**Hand-over after the visit to the server builder**

They need a 3.5-inch hot-swap drive tray with a 2.5-inch adapter, for one SAS or SATA drive. Technicians swap drives while the server runs, by hand, without tools and without moving a neighbour. Volume is 200,000 a year. Cost aim: 6 euros ex works with the adapter, without a drive.

**What it fits**
- Bay 107 mm wide and 28.5 mm high. The right wall is 3 mm thick. 4.5 mm behind its front edge it has two cutouts that a tray can hold on to, 1.5 to 6 and 22 to 26.5 mm above the bay floor.
- With the tray home, the drive's connector end is 183.5 mm behind that front edge.
- Large drives to SFF-8301, up to 26.1 mm high and 0.75 kg. Small drives to SFF-8201. The small drive's connector must fall within 0.5 mm of the large one's.
- Some servers put a board between drive and backplane, so drives must also mount 14.5 mm further forward.
- Two backplane lamps by the left wall, about 10 and 17 mm above the floor, must be visible from the front.

**What it must do**
- Plugging or unplugging takes up to 60 N, and the connector parts within 4 mm. The hand should feel no more than 25 N.
- The release needs 2 to 8 N from one finger.
- The handle takes a 50 N straight pull, shut or open.
- Shut, nothing stands more than 10 mm in front of the bay.
- Drives give off up to 10 W, and the server's fans draw air from the front. Leave at least 500 mm² open through the front face.
- The front also screens the chassis: no air hole longer than 7 mm in any direction, and the tray earthed before the connector touches.
- Empty mass with adapter: 320 g at most.

# The design

**2.7 mm a side**

The bay is 107 mm wide and a large drive 101.6 mm, so each side has 2.7 mm for rail, screw heads and play. An M3 countersunk head is 1.86 mm deep and cannot sink into thin sheet. I make the rails of 0.8 mm steel and emboss a dimple 1.45 mm deep at each drive hole. The head lies in the dimple, and its flat top is the drive's seat. That spends 0.8 + 1.45 mm, with 0.15 mm between seat and drive and 0.3 mm between rail and bay. Over the rails the tray is 106.4 mm wide, and the seat is 101.9 mm.

Height is as tight. A 26.1 mm drive with its base 1.7 mm up ends at 27.8 mm in a 28.5 mm bay. Under it I have 0.8 mm of rail foot and a 0.6 mm floor, which leaves 0.3 mm.

A single folded pan is the obvious frame. Its blank would be about 144 x 163 mm in 0.8 mm sheet, or 147 g of coil. Two narrow rails and a separate 0.6 mm floor, which starts only 85 mm inside the bay, need about 112 g. With the mass limit in mind I take the separate pieces and accept six flared collars to join them. Slots in the floor bring it from 46 to 27 g, which helps too.

**Bringing 60 N down to a hand's work**

A plain pull handle would pass all 60 N to the hand, against 25 N allowed. I put a lever across the front, hinged at the right, 46.5 mm from the centreline. Two claws beyond the pivot reach into the bay's cutouts and draw the tray in. Two heels press on the wall's front edge and push it out. No working corner is more than 9.5 mm from the pivot, and the hand pulls at about 70 mm: 60 x 9.5 / 70 = 8 N.

The lever opens 51 degrees. Its heel faces then lie flat on the wall's edge, 4.8 mm further out than when home, so the connector has parted. To shut again, the claws must still reach behind the 4.5 mm land. Their leading corner is 9.1 mm from the pivot. With the tray against the left wall, it crosses the right wall's plane, 7.3 mm away, at √(9.1² − 7.3²) = 5.4 mm back, or about 5.3 mm after rounding. That is only 0.5 mm more than the stroke.

A 50 N straight pull on the open lever acts 40 mm to the side of the pivot, so the hinge stop carries 2.0 N m. Each lug takes half. At the pin hole it is 2.5 mm thick and at least 7.4 mm wide, which gives about 46 MPa. PC-ABS would be near yield there, so the lever is a zinc die casting, which also forms claws, heels, hook and windows in one shot.

For the release I first consider a sliding catch, driven by a 45 degree wedge on the button. With friction of 0.3 on all faces, the button needs about five times the catch's force, so a 2 N return spring would already cost 10 N. A rocker avoids this. The button pushes its arm 16.8 mm from the trunnions, and the nose is 18 mm from them, so a 2.2 mm press moves the nose 2.4 mm. The hook laps it by 1.5 mm. One coil spring stands behind the arm, in line with the button, and returns both. At 0.79 N/mm, pressed 4 mm at rest and 6.2 mm at the end, it gives 3.2 to 4.9 N. A pull on the shut lever turns the nose further in. The rocker is acetal, which slides on the painted hook without grease.

**Air in, noise out**

Ten watts at a rise of 15 K need 10 / (1.2 x 1005 x 15) = 0.55 l/s. The lever has four windows, 10.5 x 14.1 mm at their narrowest, together 585 mm². The bezel's walls behind them cover 4 mm of one window's width and 1.2 mm of another's, which leaves 585 − 5.2 x 14.1 = 512 mm². Behind the bezel stands a steel shield with 36 square vents of 4.8 mm, together 810 mm². Across their rounded corners they measure 6.1 mm.

Spring fingers earth the tray. Eleven arches of 0.1 mm stainless strip stand 1.7 mm above the shield, and the bay presses them by 1 mm. Five shorter arches stand 0.9 mm past the right rail. Taken as a simply supported strip, a side arch pressed flush sees 6 x 190,000 x 0.05 x 0.9 / 7.2² = 990 MPa. At 0.1 mm it would be double and stay bent, so these are 0.05 mm. Both strips sit on half-sheared pegs of the shield, peened flat, with no rivets to buy.

The lamps' light comes forward through two clear polycarbonate pipes, moulded as one piece. They are 1.4 mm thick and run inside the left rail, in the depth that the dimples already take.

**A small drive in a large drive's place**

A plate under the small drive, screwed to its base, would be simplest. But the drive's underside must stay at 1.7 mm, and only 0.3 mm is free there. So I hold the drive by its sides: the right side on the right rail, the left on an inner wall of a folded steel adapter that fills the remaining 31.75 mm. The adapter fits the large drive's screw holes. Both rails and the inner wall carry two sets of drive holes, 14.5 mm apart.

**Making it at 200,000 a year**

Shield, rails and adapter run in progressive dies from galvanised coil, so no plating follows. The floor is mild steel, slotted, collared and painted. The finger strips come from their own small dies. Bezel and button are moulded in V-0 PC-ABS. The bezel's air passages open forward and its latch pockets rearward, so only the hinge needs slides. The lever is cast with 2 degrees of draft on its lugs, then drilled, tumbled and painted. The pivot pin is cold-headed. I buy two 2.9 x 9.5 tapping screws for the bezel, which form their own threads, and three M3 x 5 countersunk screws with thread lock for the adapter, which go into tapped collars instead of nuts.

Assembly starts with the shield. The rails go on its pegs and are spot-welded, the floor's collars are flared in the rails' feet, the finger strips are peened on and the light pipes heat-staked. Separately, the bezel takes button, catch, both springs and the lever, whose pin is riveted. This front slides into the shield and is screwed from behind, which also shuts the catch in. Adapter, its screws and the labels follow.

**Against the brief**

- Bay fit: met; 106.5 mm over the rail label leaves 0.5 mm, and height leaves 0.6 mm over the finger strip's foil.
- Swap by hand: met, with the drive screwed in beforehand. The lever reaches at most 9.5 mm to the right of its pivot and the wall's far face is at least 9.7 mm away, so the neighbour stays put.
- Connector depth and 14.5 mm forward mounting: met; a 147 mm drive moved forward still clears the heads of the bezel's screws by 0.6 mm.
- Small drive's connector within 0.5 mm: nominally in line; to be tested, since sheet tolerances add up.
- Lamps visible: to be tested. The pipes' middle tie lets some light cross from one to the other.
- Parting the connector: met, 4.8 mm.
- Hand force: 8 N from the connector; catch and finger friction to be tested.
- Release: 3.2 to 4.9 N from the spring; friction to be tested.
- 50 N pull, shut: met; 27 MPa in the catch's stem, where acetal yields at about 65, and under 90 MPa in the lever's hook, where cast zinc yields at about 200.
- 50 N pull, open: the lever holds, with about 100 MPa in the bar beside its windows, half of zinc's yield, but the bezel's stop takes about 270 N with under 3 mm of plastic behind the far end of the contact. To be tested.
- Front projection: met, 7.5 mm with the lever's play.
- Air opening: met as drawn, but narrowly, with 512 mm² where the lever's windows meet the bezel. Paint 0.07 mm thick on the windows' walls would use up the rest, so they must be cast larger by the paint. The adapter's front is nearly blind, so air must pass over and under it; drive temperature is to be tested.
- Air holes: met in the shield's vents, 6.1 mm; not met by the 14 mm slot over the hinge, see below.
- Earthing first: met; the side arches are inside the bay 10 mm before home, the connector touches in the last 4 mm.
- Drive of 0.75 kg: met; its 7.5 N is under 2 N a screw, and the rails' feet rest on the bay floor.
- Mass: estimated at 280 g, to be weighed.
- Cost: not costed; the sum against 6 euros is due before release. Peened pegs and tapped collars serve it.

Some weak spots stay open. The claws have 0.5 mm of reach in hand, which a bay 0.4 mm wider would use up; I must ask for its tolerance. The side fingers work near their limit and may take a set, so their strip needs a temper that yields above 990 MPa. The last 14 mm of the top edge, over the hinge, has no finger. That slot is twice the 7 mm allowed for an air hole, and needs shorter fingers or the server builder's consent. The catch, under 2 g, is acetal, which burns, unlike the V-0 bezel; whether they allow it is also to be asked.

design.py (build123d, millimetres) builds the pieces and their assembly, and ends with product, the parts list, where each made piece names the folder of its shop programs. Its other words: bodies: what moves as one, the first standing still; joins: how the copies of a body hold; joints: a tree, each at 0 in the pose drawn; holds_by: the pair that keeps a setting, or hand, or load; flexible: thin and springy; stops: copies that meet at the end of a range; followers: pushed along until they touch; springs: their two ends; order: each copy with the way it comes from, and how far; show: about six seconds of the product at work; set: formed after fitting; part_of: the larger machine; carries: the load of its use; yearly: how many are made in a year; spec: the ratings, loads, sizes and flows of such a product; tools: tool points with their payload. Part 1 of 2:

FILE: design.py
"""3.5-inch hot-swap drive tray with 2.5-inch adapter. x runs across, y toward the backplane, z up."""
from math import cos, degrees, radians, sin, tan

from build123d import *


# Drives: SFF-8301 (3.5-inch, 6-32 side holes) and SFF-8201 (2.5-inch, M3 side holes)
DRIVE_END, DRIVE_BASE = 176.5, 1.7  # connector end and underside, the same for both sizes
SET_STEP = 14.5  # the front set of holes leaves room for an interposer
LARGE_Y = [DRIVE_END - 28.5 - pitch - step for pitch in (101.6, 0) for step in (SET_STEP, 0)]
SMALL_Y = [DRIVE_END - reach - step for reach in (90.6, 14) for step in (SET_STEP, 0)]
LARGE_Z, SMALL_Z, SMALL_WIDTH = DRIVE_BASE + 6.35, DRIVE_BASE + 3, 69.85

# Rails
T, BEND_R = 0.8, 0.65  # sheet thickness, and inside radius of its bends
BEND = BEND_R + T
HEIGHT = DRIVE_BASE + 26.1  # the shield stands as high as the tallest drive
MID = HEIGHT / 2
RAIL_X, SEAT_X = 53.2, 50.95  # 106.4 over the rails for a 107 bay, 101.9 between the dimples
WEB_X = RAIL_X - T
DIMPLE_H = WEB_X - SEAT_X
WALL_Y = 11.2  # front face of the shield's wall
BACK_Y = WALL_Y + T
RIGHT_H, LEFT_H, RAIL_START, RAIL_END = 17.5, 20.5, 14.6, 177
RIGHT_LIP = [(RAIL_START, 59), (64, 102), (107, 151)]
FLANGE_X, TOE_X = 42.5, 50.2  # inner edge of the rails' feet, outer edge of the toe
RIGHT_PLATE, LEFT_PLATE, PLATE_TOP = (FLANGE_X, 50.7), (36.5, 47.5), 24  # each rail ends in a plate that takes two spot welds to the shield
PILOT_X, PILOT_Z = 46, (4.2, 21.2)  # two pegs of the shield set each plate, in a hole and a slot
LARGE_HOLE, LARGE_TOP, SMALL_HOLE, SMALL_TOP = 3.8, 5.5, 3.4, 5  # holes, and the flat tops of their dimples; 100 degree 6-32 heads and ISO 7046 M3 heads lie flush
SPARE_HOLES, SPARE_HOLE, SPARE_SINK = [(39.2, 5.5), (155.7, 8)], 3.2, 4.2
PANELS, PANEL_H = [(78.7, 10.8, 7.8, 7.8, 3.9), (108, 10, 32.5, 6, 0.5)], 0.3

# Floor
FLOOR_T, FLOOR_X, FLOOR_Y, FLOOR_TAB = 0.6, 50.8, (78, 173), (-44.5, -5.5, 177.5)
EYELETS, EYELET_X, EYELET_D, EYELET_HOLE, EYELET_SINK = {1: (97, 131, 164), -1: (85, 120, 164)}, 46.4, 4, 4.7, 5.4  # collars of the floor, flared in the rails' feet
EYELET_H = 1  # as drawn they stand 0.2 out of the feet
SLOT_W, SLOT_PITCH, SLOT_START, SLOT_CELL, SLOT_WEB, FLOOR_HOLE = 3.6, 6.1, 80.3, 15.3, 2, 6
SLOT_RUNS = {"a": [(0, 2), (2, 3), (5, 1)], "b": [(0, 3), (3, 3)], "c": [(0, 4), (4, 2)], "d": [(0, 1), (2, 1), (5, 1)]}  # first cell, cells
SLOT_COLUMNS, HOLE_CELLS = "abcbabddabcbab", (1, 4)

# Shield
SHIELD_FRONT, SIDE_X, SIDE_FRONT, SIDE_HALF = -4.8, 52.3, -1.5, 8.5
VENT_W, VENT_PITCH, VENT_COLUMNS, VENT_ROWS = 4.8, 5.6, (4, 4, 2), 4  # square vents fill each of the bezel's three passages
PEG_D, PEG_H, PEG_HOLE, PEG_HEAD = 1.8, 0.45, 1.9, 2.4  # half-sheared pegs; those in the finger strips are peened flat
TOP_PEG_X, TOP_PEG_Z, SIDE_PEG_Y, SIDE_PEG_Z, TAB_W = (-33, 4.75, 29.75), 23.4, 8.7, (MID - 5, MID + 5), 3.4
PIPE_WINDOW_X, PIPE_WINDOW = -50, (3.8, 2.8)  # one for each light pipe

# Finger strips; a bay 107 wide and 28.5 high presses the side arches by 0.6 and the top ones by 1
FOIL, SIDE_FOIL, FOIL_R, CREST_R, SLIT = 0.1, 0.05, 0.4, 5, 0.6  # the short side arches are thinner, to spring back from 0.9
TOP_X, TOP_COUNT, TOP_PITCH, TOP_ROOT, TOP_TIP, TOP_SKIRT = -51, 11, 8.25, 7.5, -4.3, 3
TOP_CREST, SIDE_CREST = (3.5, HEIGHT + 1.8), (54.5, 3.4)
SIDE_COUNT, SIDE_PITCH, SIDE_ROOT, SIDE_TIP = 5, 3.4, 7, -0.2

# Bezel
DRAFT = 0.5
BEZEL_X, BEZEL_HALF, BEZEL_PART = (-RAIL_X, 51.3), MID - T - 0.2, WALL_Y - T
NOSE_Y, NOSE_HALF, NOSE_X, NOSE_R, LIP_Y, RIB_Y, HOUSING_X = -13.3, 7, -31, 3, -7.5, -5.8, -24.3
RIB_W, RIB_X, PASSAGE_HALF = 1.5, (-20.25, 4.75, 29.75, 41.65), 11.2
KNUCKLE_X, KNUCKLE_Y, KNUCKLE_R, KNUCKLE_HALF = (RIB_X[3] + RIB_W / 2, BEZEL_X[1] - RIB_W), 1.3, 4.5, (3.2, 8.7)  # the lever spring lies between the two knuckles
BOSSES, BOSS_D, BOSS_L, BORE_D, BORE_L, BOSS_HOLE = [(-17.8, MID), (39.5, MID)], 6, 11, 2.4, 9.5, 3.2
LATCH_Y, LATCH_HALF, GUIDE_X, GUIDE_END = -11.1, 5.6, (-46.2, -34.6, -33.2, -21), -1.2

# Latch. The catch is a rocker: the button pushes its arm, and one spring behind the arm, in line with the button, returns both
BUTTON_X, BUTTON_Y, BUTTON_END, BUTTON_W, BUTTON_H, STROKE, PLAY = -40.4, -14.3, 0, 9.8, 8.4, 2.2, 0.2
CATCH_TIP, CATCH_FACE, CATCH_STEM, CATCH_WALL = -25.8, -8.4, -29.8, 2
ROCK, TRUNNION_D, TRUNNION_HALF = (-23.6, 9.6), 3, 8  # its trunnions lie in pockets of the bezel, which the shield shuts
ARM_Y, BUMP_R, POST_D, POST_END = 3.2, 1.5, 2.8, 8.5  # the spring's post meets a peg of the shield at the end of the stroke
CATCH_TURN = degrees(STROKE / (ROCK[0] - BUTTON_X))
COIL_WIRE, COIL_D, COIL_TURNS, COIL_FREE, COIL_FITTED = 0.4, 4, 6, 12, WALL_Y - ARM_Y  # 3.2 N at rest, 4.9 N pressed

# Light pipes
PIPE_T, PIPE_H, PIPE_Z, PIPE_JOG = 1.4, 2, (13.5, 17.5), 1
PIPE_DROP = sum(PIPE_Z) / 2 - MID
PIPE_TIPS = [(PIPE_JOG + PIPE_T / 2 - WEB_X, z - PIPE_DROP) for z in PIPE_Z]
PIPE_PEGS, PIPE_PEG, PIPE_HEAD, PIPE_NECK = [(y, sum(PIPE_Z) / 2) for y in (39, 85, 156)], 1.8, 2.8, 0.7
PIPE_HOLES, PIPE_SINK = (2.3, 1.9, 2.3), 0.9  # the middle peg locates; the others have room to grow when warm

# Lever, drawn shut. It works on the bay's right wall, 3 thick, whose land lies 4.5 long between its front edge and two cutouts
PIVOT, OPEN = (46.5, -2.5), 51
LEVER_X, PAD_Y, PAD_HALF, GRILLE_Y, LEVER_BACK, LEVER_HALF = (-30, RAIL_X), -14, 6.6, -11.2, -8, 11.6
WINDOW_X, WINDOW_PITCH, WINDOW_W, WINDOW_H = 1.3, 13.15, 11, 14.6
CAST_DRAFT = 2
LUG_R, LUG_HALF, HOOK_W, HOOK_LAP = 3.7, 8.9, 1.4, 1.5
CLAW_X = RAIL_X + 2.4  # the claws swing in behind the land and draw the tray in from as far as 5.3 out
HEEL_X, HEEL_HALF, HEEL_FACE = 51.3, 7.2, 2.2  # the heels swing onto the land's front edge and push the tray out by 4.8, within the claws' reach; the upper one is like the lower
HEEL_TIP = (HEEL_X + HEEL_FACE * cos(radians(OPEN)), LEVER_BACK - HEEL_FACE * sin(radians(OPEN)))  # their faces lie flat on the land when the lever is open
PIN_D, PIN_TAIL, PIN_HEAD, PIN_HEAD_H, PIN_SET = 2.5, 2, 3.4, 0.8, (3.1, 0.7)
WIRE, WIND_R, WIND_TURNS, WIND_PITCH, WIND_LEG = 0.6, 1.9, 7, 0.75, (10.9, 14.6)
WIND_Z = MID - WIND_TURNS * WIND_PITCH / 2

# Adapter. It stands in for a large drive, whose blind front face it has: air passes over and under it
ADAPTER_T, ADAPTER_X, ADAPTER_TOP = 1, 101.6 / 2, 26
ADAPTER_FRONT, BOX_END, CHANNEL_END, BRIDGE, TAIL_END = 16.5, 54, 99, (128, 138), 151
LEDGE = 1.5  # the inner wall's bend runs on from channel to bridge, with a narrow strip of the top
INNER_X, INNER_END = ADAPTER_X - SMALL_WIDTH, SMALL_Y[3] + 3.5  # a low finger runs on from the tail to the rear hole of a drive that ends at DRIVE_END
COLLARS, COLLAR_H = [(1, LARGE_Y[0]), (-1, LARGE_Y[0]), (-1, LARGE_Y[2])], 1.1  # side, y
LABEL_T, ADAPTER_LABEL, RAIL_LABEL = 0.1, (96, 32), (13, 10)


def at_x(x):
    """Sketch plane in (y, z); it extrudes to the right."""
    return Plane.YZ.offset(x)


def at_y(y):
    """Sketch plane in (x, z); it extrudes toward the front."""
    return Plane.XZ.offset(-y)


def at_z(z):
    return Plane.XY.offset(z)


def outline(*points, mode=Mode.ADD):
    """A polygon in the open sketch; a third number rounds that corner."""
    with BuildSketch() as shape:
        turn = sum(a[0] * b[1] - a[1] * b[0] for a, b in zip(points, points[1:] + points[:1]))
        Polygon(*[p[:2] for p in points[:: 1 if turn > 0 else -1]], align=None)
        for u, v, radius in (p for p in points if len(p) == 3):
            fillet(shape.vertices().sort_by_distance((u, v, 0))[0], radius)
    add(shape.sketch, mode=mode)


def span(u0, u1, v0, v1, mode=Mode.ADD):
    outline((u0, v0), (u1, v0), (u1, v1), (u0, v1), mode=mode)


def folded(plane, length, points, t=T, radii=BEND_R):
    """A folded strip, from the corners of its middle line and the inside radii."""
    with BuildPart() as strip:
        with BuildSketch(plane):
            with BuildLine():
                FilletPolyline(*points, radius=[r + t / 2 for r in radii] if isinstance(radii, list) else radii + t / 2)
            trace(line_width=t)
        extrude(amount=length)
    return strip.part


def cone(plane, at, d, to, mode=Mode.SUBTRACT):
    """A 90 degree cone from d on the plane to a smaller size behind it."""
    with Locations(plane * Pos(*at)):
        Cone(to / 2, d / 2, (d - to) / 2, align=(Align.CENTER, Align.CENTER, Align.MAX), mode=mode)


def rail(height, web, feet, lip, tabs, plate, dimples):
    """A rail on the right: web, inward feet and lip, tabs that carry the welding plate, and dimples (y, z, length, height, corner, depth)."""
    x = RAIL_X - T / 2
    with BuildPart() as part:
        with BuildSketch(at_x(WEB_X)):
            outline((BACK_Y + BEND, tabs[-1][1]), (BACK_Y + BEND, BEND), *web)
        extrude(amount=T)
        for y0, y1 in feet:
            add(folded(at_y(y1), y1 - y0, [(FLANGE_X, T / 2), (x, T / 2), (x, BEND + T / 2)]))
        for y0, y1 in lip:
            add(folded(at_y(y1), y1 - y0, [(x, height - BEND - T / 2), (x, height - T / 2), (SEAT_X, height - T / 2)]))
        for z0, z1 in tabs:
            add(folded(at_z(z0), z1 - z0, [(plate[1] - 0.2, BACK_Y + T / 2), (x, BACK_Y + T / 2), (x, RAIL_START)]))
        with BuildSketch(at_y(BACK_Y + T)):
            outline((plate[0], BEND, 1), (plate[1], BEND), (plate[1], PLATE_TOP), (plate[0], PLATE_TOP, 1))
            with Locations((PILOT_X, PILOT_Z[0])):
                Circle(PEG_HOLE / 2, mode=Mode.SUBTRACT)
            with Locations((PILOT_X, PILOT_Z[1])):
                SlotCenterToCenter(0.6, PEG_HOLE, rotation=90, mode=Mode.SUBTRACT)
        extrude(amount=T)
        for face, mode in ((WEB_X, Mode.ADD), (RAIL_X, Mode.SUBTRACT)):
            for y, z, l, w, r, h in dimples:
                with BuildSketch(at_x(face)), Locations((y, z)):
                    if l == w:
                        Circle(r + h)
                    elif 2 * r == l:
                        SlotOverall(w + 2 * h, l + 2 * h, rotation=90)
                    else:
                        RectangleRounded(l + 2 * h, w + 2 * h, r + h)
                extrude(amount=-h, taper=45, mode=mode)
    return part.part


def eyelet_holes(places):
    with Locations(*[Plane((EYELET_X, y, 0), z_dir=(0, 0, -1)) for y in places]):
        CounterSinkHole(EYELET_HOLE / 2, EYELET_SINK / 2, T, 90)


def round_dimple(y, z, d):
    return y, z, d, d, d / 2, DIMPLE_H


LEFT_DIMPLES = [round_dimple(y, LARGE_Z, LARGE_TOP) for y in LARGE_Y]
SMALL_DIMPLES = [round_dimple(SMALL_Y[i], SMALL_Z, SMALL_TOP) for i in (0, 1, 3)]
TWIN_Z, TWIN_L = (LARGE_Z + SMALL_Z) / 2, LARGE_Z - SMALL_Z  # one slot serves both drives where their holes meet
RIGHT_DIMPLES = [*LEFT_DIMPLES[:3], *SMALL_DIMPLES, (LARGE_Y[3], TWIN_Z, LARGE_TOP, LARGE_TOP + TWIN_L, LARGE_TOP / 2, DIMPLE_H), *[(*p, PANEL_H) for p in PANELS]]


def tongue(y0, y1):
    """A stretch of web that runs on down between two feet, with a relief at each end."""
    return [(y0, BEND), (y0, BEND + 0.6, 0.4), (y0 + 1, BEND + 0.6, 0.4), (y0 + 1, 0, 0.5), (y1 - 1, 0, 0.5), (y1 - 1, BEND + 0.6, 0.4), (y1, BEND + 0.6, 0.4), (y1, BEND)]


def make_right_rail():
    a, b, c, d = [y + way * 6 for y, way in zip(SMALL_Y, (-1, 1, -1, 1))]  # the feet stop where the web carries low dimples
    top, end, lip, toe = RIGHT_H - BEND, FLOOR_Y[1], RIGHT_LIP[-1][1], EYELETS[1][-1] - 5
    web = [*tongue(a, b), *tongue(c, d), (end, BEND), (RAIL_END, 3.5, 1.5), (RAIL_END, 12, 2), (165, 12, 0.8), (163.5, RIGHT_H, 1),
           (lip + 1, RIGHT_H, 0.5), (lip + 1, top - 0.6, 0.4), (lip, top - 0.6, 0.4), (lip, top)]
    with BuildPart() as part:
        add(rail(RIGHT_H, web, [(RAIL_START, a), (b, c), (d, end)], RIGHT_LIP, [(BEND, top)], RIGHT_PLATE, RIGHT_DIMPLES))
        with BuildSketch():  # toe of the rear foot, under the floor's corner
            outline((FLANGE_X, d), (FLANGE_X, toe, 1), (TOE_X, toe, 1), (TOE_X, d))
        extrude(amount=T)
        eyelet_holes(EYELETS[1])
        with BuildSketch(at_x(SEAT_X)):
            with Locations(*[(y, LARGE_Z) for y in LARGE_Y[:3]]):
                Circle(LARGE_HOLE / 2)
            with Locations(*[d[:2] for d in SMALL_DIMPLES], *SPARE_HOLES):
                Circle(SMALL_HOLE / 2)
            with Locations((LARGE_Y[3], TWIN_Z)):
                SlotCenterToCenter(TWIN_L, LARGE_HOLE, rotation=90)
        extrude(amount=RAIL_X - SEAT_X, mode=Mode.SUBTRACT)
        for at in SPARE_HOLES:
            cone(at_x(RAIL_X), at, SPARE_SINK, SPARE_HOLE)
    return part.part


def make_left_rail():
    top, end, lip = LEFT_H - BEND, FLOOR_Y[1], RAIL_START + 6
    web = [(end, BEND), (end + 0.5, 6.5, 1), (RAIL_END + 1.5, 7.5, 2), (RAIL_END + 1.5, top, 1.5),
           (lip, top), (lip, top - 0.6, 0.4), (lip - 1.2, top - 0.6, 0.4), (lip - 1.2, PLATE_TOP, 2)]
    tabs = [(BEND, MID - 3.6), (MID + 3.6, PLATE_TOP)]  # the light pipes pass between them
    with BuildPart() as part:
        add(rail(LEFT_H, web, [(RAIL_START, end)], [(lip, RAIL_END - 1)], tabs, LEFT_PLATE, LEFT_DIMPLES))
        eyelet_holes(EYELETS[-1])
        with BuildSketch(at_x(SEAT_X)), Locations(*[(y, LARGE_Z) for y in LARGE_Y]):
            Circle(LARGE_HOLE / 2)
        extrude(amount=RAIL_X - SEAT_X, mode=Mode.SUBTRACT)
        for at, d in zip(PIPE_PEGS, PIPE_HOLES):
            with Locations(at_x(RAIL_X) * Pos(*at)):
                CounterSinkHole(d / 2, (d + PIPE_SINK) / 2, T, 90)
        mirror(about=Plane.YZ, mode=Mode.REPLACE)
    return part.part


def make_floor(staked=True):
    (front, rear), (x0, x1, tab) = FLOOR_Y, FLOOR_TAB
    with BuildPart() as part:
        with BuildSketch():
            outline((-FLOOR_X, front, 1), (FLOOR_X, front, 1), (FLOOR_X, rear, 1), (x1, rear, 0.5), (x1, tab, 1), (x0, tab, 1.5), (x0, rear, 0.5), (-FLOOR_X, rear, 1))
            for i, kind in enumerate(SLOT_COLUMNS):
                for first, cells in SLOT_RUNS[kind]:
                    with Locations(((i - (len(SLOT_COLUMNS) - 1) / 2) * SLOT_PITCH, SLOT_START + (first + cells / 2) * SLOT_CELL - SLOT_WEB / 2)):
                        SlotOverall(cells * SLOT_CELL - SLOT_WEB, SLOT_W, rotation=90, mode=Mode.SUBTRACT)
            with Locations(*[(0, SLOT_START + (cell + 0.5) * SLOT_CELL - SLOT_WEB / 2) for cell in HOLE_CELLS]):
                Circle(FLOOR_HOLE / 2, mode=Mode.SUBTRACT)
        extrude(amount=FLOOR_T)
        r, wall, hole, flare = EYELET_D / 2, FLOOR_T / 2, EYELET_HOLE / 2, (EYELET_SINK - EYELET_HOLE) / 2
        with BuildPart(mode=Mode.PRIVATE) as collar:
            with BuildSketch(Plane.XZ):
                if staked:
                    outline((r, 0), (r, flare - T), (r + flare, -T), (hole + flare, -T), (hole, flare - T), (hole, 0))
                else:
                    span(r, r + wall, -EYELET_H, 0)
            revolve(axis=Axis.Z)
        with Locations(*[(side * EYELET_X, y) for side in EYELETS for y in EYELETS[side]]):
            Hole(r)
            add(collar.part)
    return part.part


def hinge_pocket(front=NOSE_Y, right=60):
    """Room for the lever's lugs, in plan. Its slanted wall stops the open lever."""
    x, y, a = *PIVOT, radians(OPEN)
    left, back = KNUCKLE_X[0], y + 9.4
    on_wall = lambda u: y + LUG_R / cos(a) + (u - x) * tan(a)
    return [(left, front), (right, front), (right, back), (x + (back - on_wall(x)) / tan(a), back), (left, on_wall(left))]


VENT_X = [rib + (TAB_W + VENT_W) / 2 + i * VENT_PITCH for rib, count in zip(RIB_X, VENT_COLUMNS) for i in range(count)]
VENT_Z = [MID + (j - (VENT_ROWS - 1) / 2) * VENT_PITCH for j in range(VENT_ROWS)]
VENTS = [(x, z) for x in VENT_X for z in VENT_Z if all(abs(x - u) > VENT_W or abs(z - v) > VENT_W for u, v in BOSSES)]
PEGS = [  # on the face that each stands out of, with the foil that it is peened over
    *[(Plane((x, BACK_Y, TOP_PEG_Z), z_dir=(0, 1, 0)), FOIL) for x in TOP_PEG_X],
    *[(Plane((SIDE_X, SIDE_PEG_Y, z), z_dir=(1, 0, 0)), SIDE_FOIL) for z in SIDE_PEG_Z],
    *[(Plane((side * PILOT_X, BACK_Y, z), z_dir=(0, 1, 0)), 0) for side in (1, -1) for z in PILOT_Z],
    (Plane((BUTTON_X, WALL_Y, MID), z_dir=(0, -1, 0)), 0),  # seat of the catch spring
]


def peg(foil):
    """As half-sheared, or peened to a head over a foil."""
    head = foil + (PEG_H * PEG_D**2 - foil * PEG_HOLE**2) / PEG_HEAD**2
    rim = [(PEG_HOLE / 2, 0), (PEG_HOLE / 2, foil), (PEG_HEAD / 2, foil), (PEG_HEAD / 2, head), (0, head)] if foil else [(PEG_D / 2, 0), (PEG_D / 2, PEG_H), (0, PEG_H)]
    with BuildPart() as part:
        with BuildSketch(Plane.XZ):
            outline((0, 0), *rim)
        revolve(axis=Axis.Z)
    return part.part


def make_shield(staked=True):
    y, left, side = WALL_Y + T / 2, -RAIL_X, SIDE_X - T / 2
    with BuildPart() as part:
        add(folded(at_x(left), SIDE_X - left, [(SHIELD_FRONT, T / 2), (y, T / 2), (y, HEIGHT - T / 2), (SHIELD_FRONT, HEIGHT - T / 2)]))
        with BuildSketch(at_y(BACK_Y)):
            span(SIDE_X - BEND - 1, SIDE_X, MID - SIDE_HALF - 1, MID + SIDE_HALF + 1)
            with Locations(*VENTS):
                RectangleRounded(VENT_W, VENT_W, T)
            with Locations(*[(PIPE_WINDOW_X, z) for _, z in PIPE_TIPS]):
                RectangleRounded(*PIPE_WINDOW, 0.4)
            with Locations(*BOSSES):
                Circle(BOSS_HOLE / 2)
            with Locations((RIB_X[1], MID)):  # room for the mark of the bezel's gate
                Circle(PEG_HOLE / 2)
        extrude(amount=T, mode=Mode.SUBTRACT)
        with BuildSketch():
            outline(*hinge_pocket())
        extrude(amount=HEIGHT, mode=Mode.SUBTRACT)
        add(folded(at_z(MID - SIDE_HALF), 2 * SIDE_HALF, [(SIDE_X - BEND - 1, y), (side, y), (side, SIDE_FRONT)]))
        with Locations(*[face.offset(-T) for face, _ in PEGS]):
            Cylinder(PEG_D / 2, PEG_H, align=(Align.CENTER, Align.CENTER, Align.MIN), mode=Mode.SUBTRACT)
        add([face * peg(foil if staked else 0) for face, foil in PEGS])
    return part.part

def make_top_fingers():
    y, z, hook, skirt = BACK_Y + FOIL / 2, HEIGHT + FOIL / 2, SHIELD_FRONT - 0.4, HEIGHT - TOP_SKIRT
    path = [(y, skirt), (y, z), TOP_CREST, (TOP_TIP + 0.8, z), (hook, z), (hook, HEIGHT - T)]
    with BuildPart() as part:
        add(folded(at_x(TOP_X), TOP_COUNT * TOP_PITCH - SLIT, path, FOIL, [1, CREST_R, 1, FOIL_R]))
        with BuildSketch(at_z(HEIGHT - TOP_SKIRT / 2)):
            for i in range(1, TOP_COUNT):
                x = TOP_X + i * TOP_PITCH
                span(x - SLIT, x, hook - 1, TOP_ROOT)
                span(x - SLIT, x, WALL_Y - 0.4, BACK_Y + 1)  # nick through the rear bend
                if i % 2:  # every other finger ends short of the edge, without a hook
                    span(x, x + TOP_PITCH - SLIT, hook - 1, TOP_TIP)
        extrude(amount=HEIGHT, mode=Mode.SUBTRACT)
        with BuildSketch(at_y(BACK_Y + FOIL)):  # tabs for the shield's pegs
            for x in TOP_PEG_X:
                low = TOP_PEG_Z - TAB_W / 2
                outline((x - TAB_W / 2, skirt), (x - TAB_W / 2, low, 1), (x + TAB_W / 2, low, 1), (x + TAB_W / 2, skirt))
            with Locations(*[(x, TOP_PEG_Z) for x in TOP_PEG_X]):
                Circle(PEG_HOLE / 2, mode=Mode.SUBTRACT)
        extrude(amount=FOIL)
    return part.part


def make_side_fingers():
    """Five arches; their tips hook round the shield's edge, so that they cannot catch on the bay."""
    x, width, hook = SIDE_X + SIDE_FOIL / 2, SIDE_COUNT * SIDE_PITCH - SLIT, SIDE_FRONT - 0.3
    path = [(x, SIDE_PEG_Y + TAB_W / 2), (x, SIDE_ROOT), SIDE_CREST, (x, SIDE_TIP), (x, hook), (SIDE_X - T, hook)]
    with BuildPart() as part:
        add(folded(at_z(MID - width / 2), width, path, SIDE_FOIL, [1, CREST_R / 2, 1, FOIL_R / 2]))
        with BuildSketch(at_x(SIDE_X - 1)):
            with Locations((SIDE_TIP, MID)), GridLocations(0, SIDE_PITCH, 1, SIDE_COUNT - 1):
                Rectangle(2 * (SIDE_ROOT - 0.6 - SIDE_TIP), SLIT)
            with Locations(*[(SIDE_PEG_Y, z) for z in SIDE_PEG_Z]):
                Circle(PEG_HOLE / 2)
        extrude(amount=4, mode=Mode.SUBTRACT)
    return part.part


def both(*points):
    """Points (u, height above the middle), and their mirror images below it."""
    return [(u, MID + h, *r) for u, h, *r in points] + [(u, MID - h, *r) for u, h, *r in reversed(points)]


def bezel_block():
    """The bezel's outside, before it is cored."""
    (left, right), (px, py), r, rise = BEZEL_X, PIVOT, KNUCKLE_R, BEZEL_HALF - PLAY - NOSE_HALF
    with BuildPart() as part:
        for amount, taper in ((BEZEL_PART - NOSE_Y, DRAFT), (-T, 35)):
            with BuildSketch(at_y(BEZEL_PART)), Locations(((left + right) / 2, MID)):
                RectangleRounded(right - left, 2 * BEZEL_HALF, 1)
            extrude(amount=amount, taper=taper)
        with BuildSketch(at_x(left)):
            outline(*both((NOSE_Y, NOSE_HALF), (NOSE_Y + rise, NOSE_HALF + rise, NOSE_R), (BACK_Y, BEZEL_HALF + 1)))
        extrude(amount=right - left, mode=Mode.INTERSECT)
        with BuildSketch():
            outline((left - 1, BACK_Y), (left - 1, NOSE_Y + 1.8), (left + 0.8, NOSE_Y), (NOSE_X, NOSE_Y), (HOUSING_X, LIP_Y - 0.3), (HOUSING_X + 1, LIP_Y),
                    (px - 5.3, LIP_Y), (px - 5.1, RIB_Y), (px - 3.6, RIB_Y), (px - 1.6, py - r, 3), (px + r, py - r, r - 0.1), (px + r, py), (right + 1, py + 2), (right + 1, BACK_Y))
        extrude(amount=HEIGHT, mode=Mode.INTERSECT)
        with BuildSketch(at_y(RIB_Y)):
            span(HOUSING_X, px - 5, 0, MID + PASSAGE_HALF + 0.15)
        extrude(amount=3, mode=Mode.SUBTRACT)
    return part.part


def bezel_passages():
    """Air passages and the room for the lever spring, opening toward the front."""
    walls, (px, py), seat = [(x - RIB_W / 2, x + RIB_W / 2) for x in RIB_X], PIVOT, WIND_R + WIRE
    with BuildPart() as part:
        with BuildSketch(at_y(WALL_Y)):
            for a, b in zip(walls, walls[1:]):
                span(a[1], b[0], MID - PASSAGE_HALF, MID + PASSAGE_HALF)
        extrude(amount=WALL_Y - RIB_Y, taper=-DRAFT)
        with BuildSketch(at_y(ROCK[1] - TRUNNION_D)):  # over and under the catch
            for way in (1, -1):
                span(HOUSING_X + 0.3, walls[0][1] + 1, MID + way * (LATCH_HALF + RIB_W), MID + way * (PASSAGE_HALF - PLAY))
        extrude(amount=ROCK[1] - TRUNNION_D - RIB_Y, taper=-DRAFT)
        left, right = KNUCKLE_X
        for y, x0, x1 in ((py - WIND_R, left, BEZEL_X[1]), (py + seat, px - seat, right), (KNUCKLE_Y, px + 1, right)):  # the middle step seats the coils in line with the pin
            with BuildSketch(at_y(y)):
                span(x0, x1, MID - KNUCKLE_HALF[0], MID + KNUCKLE_HALF[0])
            extrude(amount=y - py + KNUCKLE_R, taper=-DRAFT)
        with BuildSketch(at_y(WALL_Y)):
            for (x, z), rib in zip(BOSSES, (RIB_X[0], RIB_X[3])):
                with Locations((x, z)):
                    Circle(BOSS_D / 2)
                span(x, rib, z - BOSS_D / 2, z + BOSS_D / 2)
        extrude(amount=BOSS_L, taper=DRAFT, mode=Mode.SUBTRACT)
    return part.part


def bezel_pockets():
    """Rooms for button, catch and light pipes, corings and screw bores, opening toward the rear."""
    a, b, c, d = GUIDE_X
    with BuildPart() as corings:
        with BuildSketch(at_y(LATCH_Y)):
            for way in (1, -1):
                span(a, HOUSING_X - 2.2, MID + way * (LATCH_HALF + 1.3), MID + way * PASSAGE_HALF)
            span(BEZEL_X[0] + 1.45, a - 1.3, MID - PASSAGE_HALF, MID + PASSAGE_HALF)
        extrude(amount=LATCH_Y - WALL_Y, taper=-DRAFT)
        with BuildSketch(at_x(BEZEL_X[0])):
            outline(*both((LATCH_Y, NOSE_HALF - 0.7), (LATCH_Y + 6, NOSE_HALF + 5.3), (WALL_Y, NOSE_HALF + 5.3)))
        extrude(amount=40, mode=Mode.INTERSECT)
        with BuildSketch():  # one wall behind the housing's slanted flank
            outline((BEZEL_X[0], NOSE_Y + 2), (NOSE_X, NOSE_Y + 2), (HOUSING_X, LIP_Y + 1.7), (HOUSING_X, BACK_Y), (BEZEL_X[0], BACK_Y))
        extrude(amount=HEIGHT, mode=Mode.INTERSECT)
    with BuildPart() as part:
        for y, left, right in ((LATCH_Y, a, b), (LATCH_Y, c, HOOK_X), (GUIDE_END, a, HOOK_X), (RIB_Y + RIB_W, c, d)):
            with BuildSketch(at_y(y)):
                span(left, right, MID - LATCH_HALF, MID + LATCH_HALF)
            extrude(amount=y - WALL_Y, taper=-DRAFT)
        with BuildSketch(at_z(MID)), Locations((ROCK[0], WALL_Y)):  # pockets of the catch's trunnions
            SlotCenterToCenter(2 * (WALL_Y - ROCK[1]), TRUNNION_D + PLAY, rotation=90)
        extrude(amount=PASSAGE_HALF, both=True)
        left, right = KNUCKLE_X
        for y, edge, half in ((KNUCKLE_Y, right, KNUCKLE_HALF[1] - RIB_W), (4.2, left + 2, PASSAGE_HALF), (8.3, right, PASSAGE_HALF)):  # steps behind the knuckles
            with BuildSketch(at_y(y)):
                span(left, edge, MID - half, MID + half)
            extrude(amount=y - WALL_Y, taper=-DRAFT)
        x, z = (PIPE_T + PLAY) / 2, (PIPE_H + PLAY) / 2
        for u, v in PIPE_TIPS:  # funnels that lead the light pipes into their windows
            for y, wider in ((LATCH_Y - 1, 0), (LATCH_Y, 0.6)):
                with BuildSketch(at_y(y)):
                    span(u - x - wider / 3, u + x + wider, v - z - wider, v + z + wider)
            loft()
        with BuildSketch(at_y(WALL_Y)), Locations(*BOSSES):
            Circle(BORE_D / 2)
        extrude(amount=BORE_L, taper=DRAFT)
        add(corings.part)
    return part.part


def bezel_hinge(way):
    """Lug pocket and pin hole, above (1) or below (-1)."""
    with BuildPart() as part:
        with BuildSketch(at_z(MID + way * KNUCKLE_HALF[1])):
            outline(*hinge_pocket())
            with Locations(PIVOT):
                Circle(LUG_R + 0.3)
        extrude(amount=way * HEIGHT)
        with BuildSketch(at_z(MID + way * KNUCKLE_HALF[1])), Locations(PIVOT):
            Circle(PIN_D / 2 + 0.1)
        extrude(amount=-way * (KNUCKLE_HALF[1] - KNUCKLE_HALF[0] + 0.5))
    return part.part


def make_bezel():
    with BuildPart() as part:
        add(bezel_block())
        add([bezel_passages(), bezel_pockets(), bezel_hinge(1), bezel_hinge(-1)], mode=Mode.SUBTRACT)
        with BuildSketch(at_y(RIB_Y)):  # window of the catch
            span(CATCH_TIP - 3.6, HOUSING_X, MID - LATCH_HALF, MID + LATCH_HALF)
        extrude(amount=RIB_Y - NOSE_Y, taper=-DRAFT, mode=Mode.SUBTRACT)
        with BuildSketch(at_y(LATCH_Y)):  # windows of button and light pipes
            with Locations((BUTTON_X, MID)):
                RectangleRounded(BUTTON_W + 2 * PLAY, BUTTON_H + 2 * PLAY, 0.6)
            with Locations(*PIPE_TIPS):
                Rectangle(PIPE_T + PLAY, PIPE_H + PLAY)
        extrude(amount=3, mode=Mode.SUBTRACT)
        with BuildSketch(at_y(NOSE_Y + 2.3)), Locations((BUTTON_X, MID + NOSE_HALF + 1.8)):  # ledge over the button
            Rectangle(BUTTON_W + 0.8, 2)
        extrude(amount=2, mode=Mode.SUBTRACT)
    return part.part


def button_hollow():
    with BuildPart() as part:
        for y, w, h in ((BUTTON_Y + 1.7, BUTTON_W - 3, BUTTON_H - 3), (LATCH_Y + 1.5, BUTTON_W - 1.6, 2 * LATCH_HALF - 3.4)):
            with BuildSketch(at_y(y)), Locations((BUTTON_X, MID)):
                RectangleRounded(w, h, 0.8)
            extrude(amount=y - BUTTON_END, taper=-DRAFT)
    return part.part


def make_button():
    with BuildPart() as part:
        with BuildSketch(at_y(LATCH_Y)), Locations((BUTTON_X, MID)):
            RectangleRounded(GUIDE_X[1] - GUIDE_X[0] - 2 * PLAY, 2 * (LATCH_HALF - PLAY), 0.6)
        extrude(amount=LATCH_Y - BUTTON_END, taper=-DRAFT)
        with BuildSketch(at_y(LATCH_Y)), Locations((BUTTON_X, MID)):
            RectangleRounded(BUTTON_W, BUTTON_H, 0.5)
        extrude(amount=LATCH_Y - BUTTON_Y, taper=DRAFT)
        chamfer(part.faces().sort_by(Axis.Y)[0].edges(), 0.3)
        cone(at_y(BUTTON_Y), (BUTTON_X, MID), 5, 4.5)  # finger dish
        add(button_hollow(), mode=Mode.SUBTRACT)
    return part.part


def make_catch():
    """A rocker: a ramped nose on a stem, and an arm with a bump for the button in front and the spring's post behind."""
    (x, y), stem, w, front, end = ROCK, CATCH_STEM, CATCH_WALL, LATCH_Y + PLAY, BUTTON_X - COIL_D / 2 - 0.7
    with BuildPart() as part:
        with BuildSketch(at_z(MID)):
            outline((stem, front), (CATCH_TIP - 2.2, front), (CATCH_TIP, front + 2.2), (CATCH_TIP, CATCH_FACE), (stem + w, CATCH_FACE, 0.4), (stem + w, 0.5, 4),
                    (x + w / 2, y - 0.5), (x - w / 2, y + 0.5), (stem + 1.2, ARM_Y, 1), (end, ARM_Y, 0.5), (end, ARM_Y - w, 0.5), (stem, ARM_Y - w, 1))
        extrude(amount=LATCH_HALF - PLAY, both=True, taper=DRAFT)
        with BuildSketch(at_z(MID)), Locations((BUTTON_X, BUTTON_END + BUMP_R)):
            Circle(BUMP_R)
        extrude(amount=LATCH_HALF - PLAY, both=True)
        with BuildSketch(at_z(MID)), Locations(ROCK):
            Circle(TRUNNION_D / 2)
        extrude(amount=TRUNNION_HALF, both=True)
        with BuildSketch(at_y(POST_END)), Locations((BUTTON_X, MID)):
            Circle(POST_D / 2)
        extrude(amount=POST_END - ARM_Y + PLAY)
    return part.part


def make_catch_spring():
    with BuildPart() as part:
        with BuildSketch():
            Circle(COIL_D / 2)
            Circle(COIL_D / 2 - COIL_WIRE, mode=Mode.SUBTRACT)
        extrude(amount=COIL_FITTED)
    return part.part


PIPE_PLAN = [(-WEB_X + PIPE_JOG, NOSE_Y + 0.2), (-WEB_X + PIPE_JOG, WALL_Y + PLAY), (-WEB_X, 15.2), (-WEB_X, RAIL_END + 1.5)]


def make_light_pipe(staked=True):
    (low, high), (front, *_, rear) = PIPE_Z, [y for _, y in PIPE_PLAN]
    with BuildPart() as part:
        with BuildSketch(at_x(-WEB_X)):
            for z, tail in ((low, -3.8), (high, -0.8)):
                with BuildLine():
                    FilletPolyline((front, z - PIPE_DROP), (16, z - PIPE_DROP), (26, z), (159, z), (172, z + tail), (rear, z + tail), radius=15)
                trace(line_width=PIPE_H)
        extrude(amount=PIPE_T + PIPE_JOG)
        with BuildSketch():
            outline(*PIPE_PLAN, *[(x + PIPE_T, y) for x, y in reversed(PIPE_PLAN)])
        extrude(amount=HEIGHT, mode=Mode.INTERSECT)
        for at, t in zip(PIPE_PEGS, (PIPE_NECK, PIPE_T, PIPE_NECK)):  # short, thin ties let little light across; the middle one feeds both pipes
            with BuildSketch(at_x(-WEB_X)), Locations(at):
                Rectangle(PIPE_PEG + 0.2, high - low)
            extrude(amount=t)
        with BuildSketch(at_x(-WEB_X)), Locations(*PIPE_PEGS):
            Circle(PIPE_PEG / 2)
        extrude(amount=-T if staked else -T - 0.33)
        for y, z in PIPE_PEGS * staked:
            cone(Plane((-RAIL_X, y, z), z_dir=(-1, 0, 0)), (0, 0), PIPE_HEAD, PIPE_PEG, Mode.ADD)
    return part.part


LEVER_REAR = [(LEVER_X[0], PAD_Y + 1), (-22.5, LEVER_BACK), (-18.5, RIB_Y), (27.5, RIB_Y), (28, LEVER_BACK), (HEEL_X, LEVER_BACK), HEEL_TIP]
HOOK_X, HOOK_Y, HOOK_HALF = CATCH_TIP + 0.4, CATCH_FACE + 0.5, 3  # the hook passes the catch by 0.5 before the lever stops
POCKET_Y = PAD_Y + 1.7


def lever_bar():
    """The lever's bar: a bevelled section."""
    left, right = LEVER_X
    with BuildPart() as part:
        with BuildSketch(at_x(left)):
            outline(*both((PAD_Y, PAD_HALF), (PAD_Y + LEVER_HALF - PAD_HALF, LEVER_HALF), (LEVER_BACK, LEVER_HALF), (LEVER_BACK, LUG_HALF - 0.3, 0.4), (RIB_Y, LUG_HALF - 0.5)))
        extrude(amount=right - left)
        with BuildSketch():
            outline((46.5, PAD_Y, 1), (29.3, PAD_Y, 1), (25, GRILLE_Y, 1), (-23, GRILLE_Y, 1), (-26.8, PAD_Y, 1), (left, PAD_Y), *LEVER_REAR)
        extrude(amount=HEIGHT, mode=Mode.INTERSECT)
        with BuildSketch(at_y(LEVER_BACK)):  # notch between the heels
            outline(*both((HEEL_X, HEEL_HALF, 0.8), (right + 1, HEEL_HALF)))
        extrude(amount=LEVER_BACK - PAD_Y, taper=-CAST_DRAFT, mode=Mode.SUBTRACT)
    return part.part


def lever_windows():
    with BuildPart() as part:
        with BuildSketch(at_y(RIB_Y)), Locations((WINDOW_X, MID)), GridLocations(WINDOW_PITCH, 0, 4, 1):
            RectangleRounded(WINDOW_W - 0.5, WINDOW_H - 0.5, 1.4)
        extrude(amount=RIB_Y - PAD_Y, taper=-2.5)
    return part.part


def lever_pocket():
    """Coring behind the label pad, in which the spring's leg lies."""
    with BuildPart() as part:
        with BuildSketch(at_y(LEVER_BACK)):
            span(28.6, 50, MID - LUG_HALF, MID + LUG_HALF)
        with BuildSketch(at_y(POCKET_Y)):
            span(30, 45.8, MID - PAD_HALF + 0.7, MID + PAD_HALF - 0.7)
        loft()
        fillet(part.edges() - part.faces().sort_by(Axis.Y)[-1].edges(), 0.8)
    return part.part


def make_lever(drilled=True):
    x, y = PIVOT
    throat = LEVER_BACK + (HEEL_X - x - LUG_R) * tan(radians(OPEN))  # the heel's face runs on into the lug
    with BuildPart() as part:
        add(lever_bar())
        add([lever_windows(), lever_pocket()], mode=Mode.SUBTRACT)
        with BuildSketch(at_y(PAD_Y)), Locations((38, MID)):  # label recess
            RectangleRounded(14, 8, 0.6)
        extrude(amount=-0.3, mode=Mode.SUBTRACT)
        with BuildSketch(at_z(MID)):  # hook for the catch, with a ramp behind
            outline((HOOK_X, GRILLE_Y), (HOOK_X + HOOK_W, GRILLE_Y), (HOOK_X + HOOK_W, HOOK_Y + 1.7), (HOOK_X - 0.6, HOOK_Y + 1.7), (CATCH_TIP - HOOK_LAP, HOOK_Y + 0.6), (CATCH_TIP - HOOK_LAP, HOOK_Y), (HOOK_X, HOOK_Y))
        extrude(amount=HOOK_HALF, both=True)
        with BuildPart() as lugs:  # pivot lugs, each with a claw for the bay's wall
            with BuildSketch(at_z(MID)):
                outline((x - LUG_R, LEVER_BACK, 1.5), (x - LUG_R - 2, LEVER_BACK), (x, LEVER_BACK - 0.5), (HEEL_X, LEVER_BACK), (x + LUG_R, throat, 2), (x + LUG_R, y, 3.3),
                        (CLAW_X, y, 0.4), (CLAW_X, y + 2.2, 0.5), (CLAW_X - 1.3, y + LUG_R, 1), (x - LUG_R, y + LUG_R, LUG_R - 0.05))
            extrude(amount=LEVER_HALF, both=True)
            with BuildSketch(at_y(LEVER_BACK)), Locations((x, MID)):
                Rectangle(30, 2 * LUG_HALF)
            extrude(amount=10, both=True, taper=-CAST_DRAFT, mode=Mode.SUBTRACT)
        if drilled:
            for d, way in ((PIN_D, 1), (PIN_TAIL, -1)):
                with BuildSketch(at_z(MID)), Locations(PIVOT):
                    Circle(d / 2 + 0.025)
                extrude(amount=way * LEVER_HALF, mode=Mode.SUBTRACT)
    return part.part


def pin_profile(staked=True):
    """Radius and height, from the underside of the lower lug. Tip and shoulder lead in; the shoulder bears on that lug, so that staking leaves the hinge free."""
    top, shoulder, (d, h) = 2 * LEVER_HALF, LEVER_HALF - LUG_HALF - (PIVOT[1] - LEVER_BACK - 1) * tan(radians(CAST_DRAFT)), PIN_SET
    tip = -h * (d / PIN_TAIL) ** 2 - 0.15
    tail = [(0, -h), (d / 2, -h), (d / 2, 0), (PIN_TAIL / 2, 0)] if staked else [(0, tip), (PIN_TAIL / 2 - 0.3, tip), (PIN_TAIL / 2, tip + 0.5)]
    return tail + [(PIN_TAIL / 2, shoulder), (PIN_D / 2, shoulder + 0.25), (PIN_D / 2, top), (PIN_HEAD / 2, top), (PIN_HEAD / 2, top + 0.5), (PIN_HEAD / 2 - 0.4, top + PIN_HEAD_H), (0, top + PIN_HEAD_H)]


def make_pin(staked=True):
    with BuildPart() as part:
        with BuildSketch(Plane.XZ):
            outline(*pin_profile(staked))
        revolve(axis=Axis.Z)
    return part.part


WIND_HEADING = -96  # both legs lie on one line when the lever is open
WIND_WAY = Vector(cos(radians(WIND_HEADING)), sin(radians(WIND_HEADING)))
WIND_SIDE = Vector(-WIND_WAY.Y, WIND_WAY.X) * WIND_R
WIND_TIPS = [WIND_SIDE - WIND_WAY * WIND_LEG[0], WIND_SIDE + WIND_WAY * WIND_LEG[1] + Vector(0, 0, WIND_TURNS * WIND_PITCH)]


def make_lever_spring():
    with BuildPart() as part:
        with BuildSketch(at_z(-WIRE / 2)):
            Circle(WIND_R + WIRE / 2 + 0.1)
            Circle(WIND_R - WIRE / 2, mode=Mode.SUBTRACT)
        extrude(amount=WIND_TURNS * WIND_PITCH + WIRE)
        for tip, way, length in zip(WIND_TIPS, (WIND_WAY, -WIND_WAY), WIND_LEG):
            with BuildSketch(Plane(tip, z_dir=way)):
                Circle(WIRE / 2 - 0.01)
            extrude(amount=length)
    return part.part

def make_adapter():
    t, top, x, inner = ADAPTER_T, ADAPTER_TOP, ADAPTER_X, INNER_X
    r, z, low = 2 * t, ADAPTER_TOP - t / 2, ADAPTER_TOP - 2 * t - 0.6  # outside radius, middle of the top, edge of the reliefs
    front, start, corner, (b0, b1), cut = ADAPTER_FRONT, ADAPTER_FRONT + 4, x - 4.4, BRIDGE, CHANNEL_END - 3
    foot, sole = T + 0.1, T + FLOOR_T + 0.1  # until it is screwed, its walls rest on the rails' feet and on the floor
    with BuildPart() as part:
        with BuildSketch(at_z(top - t)):
            outline((-corner, front + r), (corner, front + r), (x - r, start), (x - r, BOX_END), (inner - r - 1.5, BOX_END, 0.9), (inner - r - 1.5, BOX_END + 2, 0.9),
                    (inner - r, BOX_END + 2), (inner - r, b1), (r - x, b1), (r - x, b0), (inner - r - LEDGE, b0, 1), (inner - r - LEDGE, CHANNEL_END, 1),
                    (r - x + 3, CHANNEL_END, 1), (r - x, cut), (r - x, start))
        extrude(amount=t)
        for edge, way, y0, y1 in ((x, 1, start, BOX_END), (-x, -1, start, cut), (-x, -1, b0, b1), (inner, 1, BOX_END + 2, b1)):
            add(folded(at_y(y1), y1 - y0, [(edge - way * (r + 0.2), z), (edge - way * t / 2, z), (edge - way * t / 2, low)], t, t))
        add(folded(at_x(-corner), 2 * corner, [(front + r + 0.2, z), (front + t / 2, z), (front + t / 2, low)], t, t))
        with BuildSketch(at_x(x - t)):
            outline((start, low), (start, foot, 1), (BOX_END, foot, 1), (BOX_END, low))
        extrude(amount=t)
        with BuildSketch(at_x(-x)):  # outer wall, notched for the driver of the small drive's front screw
            y0, y1 = SMALL_Y[0] - 4.5, SMALL_Y[1] + 4.5
            outline((start, low), (start, foot, 1), (y0, foot, 1), (y0, 9.5, 4), (y1, 9.5, 4), (y1, sole, 1), (b1, sole, 1), (b1, low))
        extrude(amount=t)
        with BuildSketch(at_x(inner - t)):
            y, finger = BOX_END + 2, 2 * SMALL_Z - sole
            outline((y, low), (y, sole, 1), (INNER_END, sole, 2), (INNER_END, finger, 2), (TAIL_END, finger, 1), (TAIL_END, 13, 2), (b1, 19, 1), (b1, low))
            with Locations(*[(y, SMALL_Z) for y in SMALL_Y]):
                Circle(SMALL_HOLE / 2, mode=Mode.SUBTRACT)
        extrude(amount=t)
        with BuildSketch(at_y(front + t)):
            outline((0.5 - x, low, 1), (0.5 - x, DRIVE_BASE, 1), (x - 0.5, DRIVE_BASE, 1), (x - 0.5, low, 1))
            with Locations((26, 12)), GridLocations(5.5, 0, 3, 1):
                RectangleRounded(3.2, 3.2, 0.5, mode=Mode.SUBTRACT)
        extrude(amount=t)
        for side, y in COLLARS:
            with BuildSketch(at_x(side * x)), Locations((y, LARGE_Z)):
                Circle((3 + t) / 2)
            extrude(amount=-side * (t + COLLAR_H))
            with BuildSketch(at_x(side * x)), Locations((y, LARGE_Z)):
                Circle(3 / 2)
            extrude(amount=-side * (t + COLLAR_H), mode=Mode.SUBTRACT)
    return part.part


def label(size):
    with BuildPart() as part:
        with BuildSketch():
            RectangleRounded(*size, 1)
        extrude(amount=LABEL_T)
    return part.part


def make_adapter_label():
    return label(ADAPTER_LABEL)


def make_rail_label():
    return label(RAIL_LABEL)


def make_adapter_screw():
    with BuildPart() as part:
        with BuildSketch(Plane.XZ):
            outline((0, 0), (3.36, 0), (1.5, -1.86), (1.5, -4.7), (1.2, -5), (0, -5))
        revolve(axis=Axis.Z)
        with BuildSketch():
            RegularPolygon(1, 6, major_radius=False)
        extrude(amount=-1.3, mode=Mode.SUBTRACT)
    return part.part


def make_bezel_screw():
    with BuildPart() as part:
        with BuildSketch(Plane.XZ):
            outline((0, 2.4), (1.8, 2.4), (2.75, 1.4), (2.75, 0), (1.45, 0), (1.45, -7.2), (0.3, -9.5), (0, -9.5))
        revolve(axis=Axis.Z)
    return part.part


SWING = Pos(*PIVOT) * Rot(0, 0, OPEN) * Pos(-PIVOT[0], -PIVOT[1])
SCREW_X = SEAT_X + T + (6.72 - LARGE_HOLE) / 2

if __name__ == "__main__":
    adapter_screw, bezel_screw = make_adapter_screw(), make_bezel_screw()
    assembly = Compound(children=[
        Location() * make_shield(),  # Shield-1
        Location() * make_left_rail(),  # Left rail-1
        Location() * make_right_rail(),  # Right rail-1
        Location((0, 0, T)) * make_floor(),  # Floor-1
        Location() * make_top_fingers(),  # Top finger strip-1
        Location() * make_side_fingers(),  # Side finger strip-1
        Location() * make_light_pipe(),  # Light pipe-1
        Location() * make_bezel(),  # Bezel-1
        Location() * make_button(),  # Button-1
        Location() * make_catch(),  # Catch-1
        Location((BUTTON_X, ARM_Y, MID), (-90, 0, 0)) * make_catch_spring(),  # Catch spring-1
        SWING * make_lever(),  # Lever-1
        Location((*PIVOT, MID - LEVER_HALF)) * make_pin(),  # Pivot pin-1
        Location((*PIVOT, WIND_Z)) * make_lever_spring(),  # Lever spring-1
        *[Location((x, BACK_Y, z), (-90, 0, 0)) * bezel_screw for x, z in BOSSES],  # Bezel screw
        Location() * make_adapter(),  # Adapter-1
        *[Location((side * SCREW_X, y, LARGE_Z), (0, side * 90, 0)) * adapter_screw for side, y in COLLARS],  # Adapter screw, thread lock
        Location((0, 36.5, ADAPTER_TOP)) * make_adapter_label(),  # Adapter label-1
        Location(at_x(RAIL_X)) * Pos(59.5, 9.3) * make_rail_label(),  # Rail label-1
    ])

STEEL, STRIP = "galvanised steel DX51D", "stainless spring steel 301"
product = {
    "name": "3.5-inch hot-swap drive tray with 2.5-inch adapter",
    "yearly": 200000,
    "part_of": "rack server",
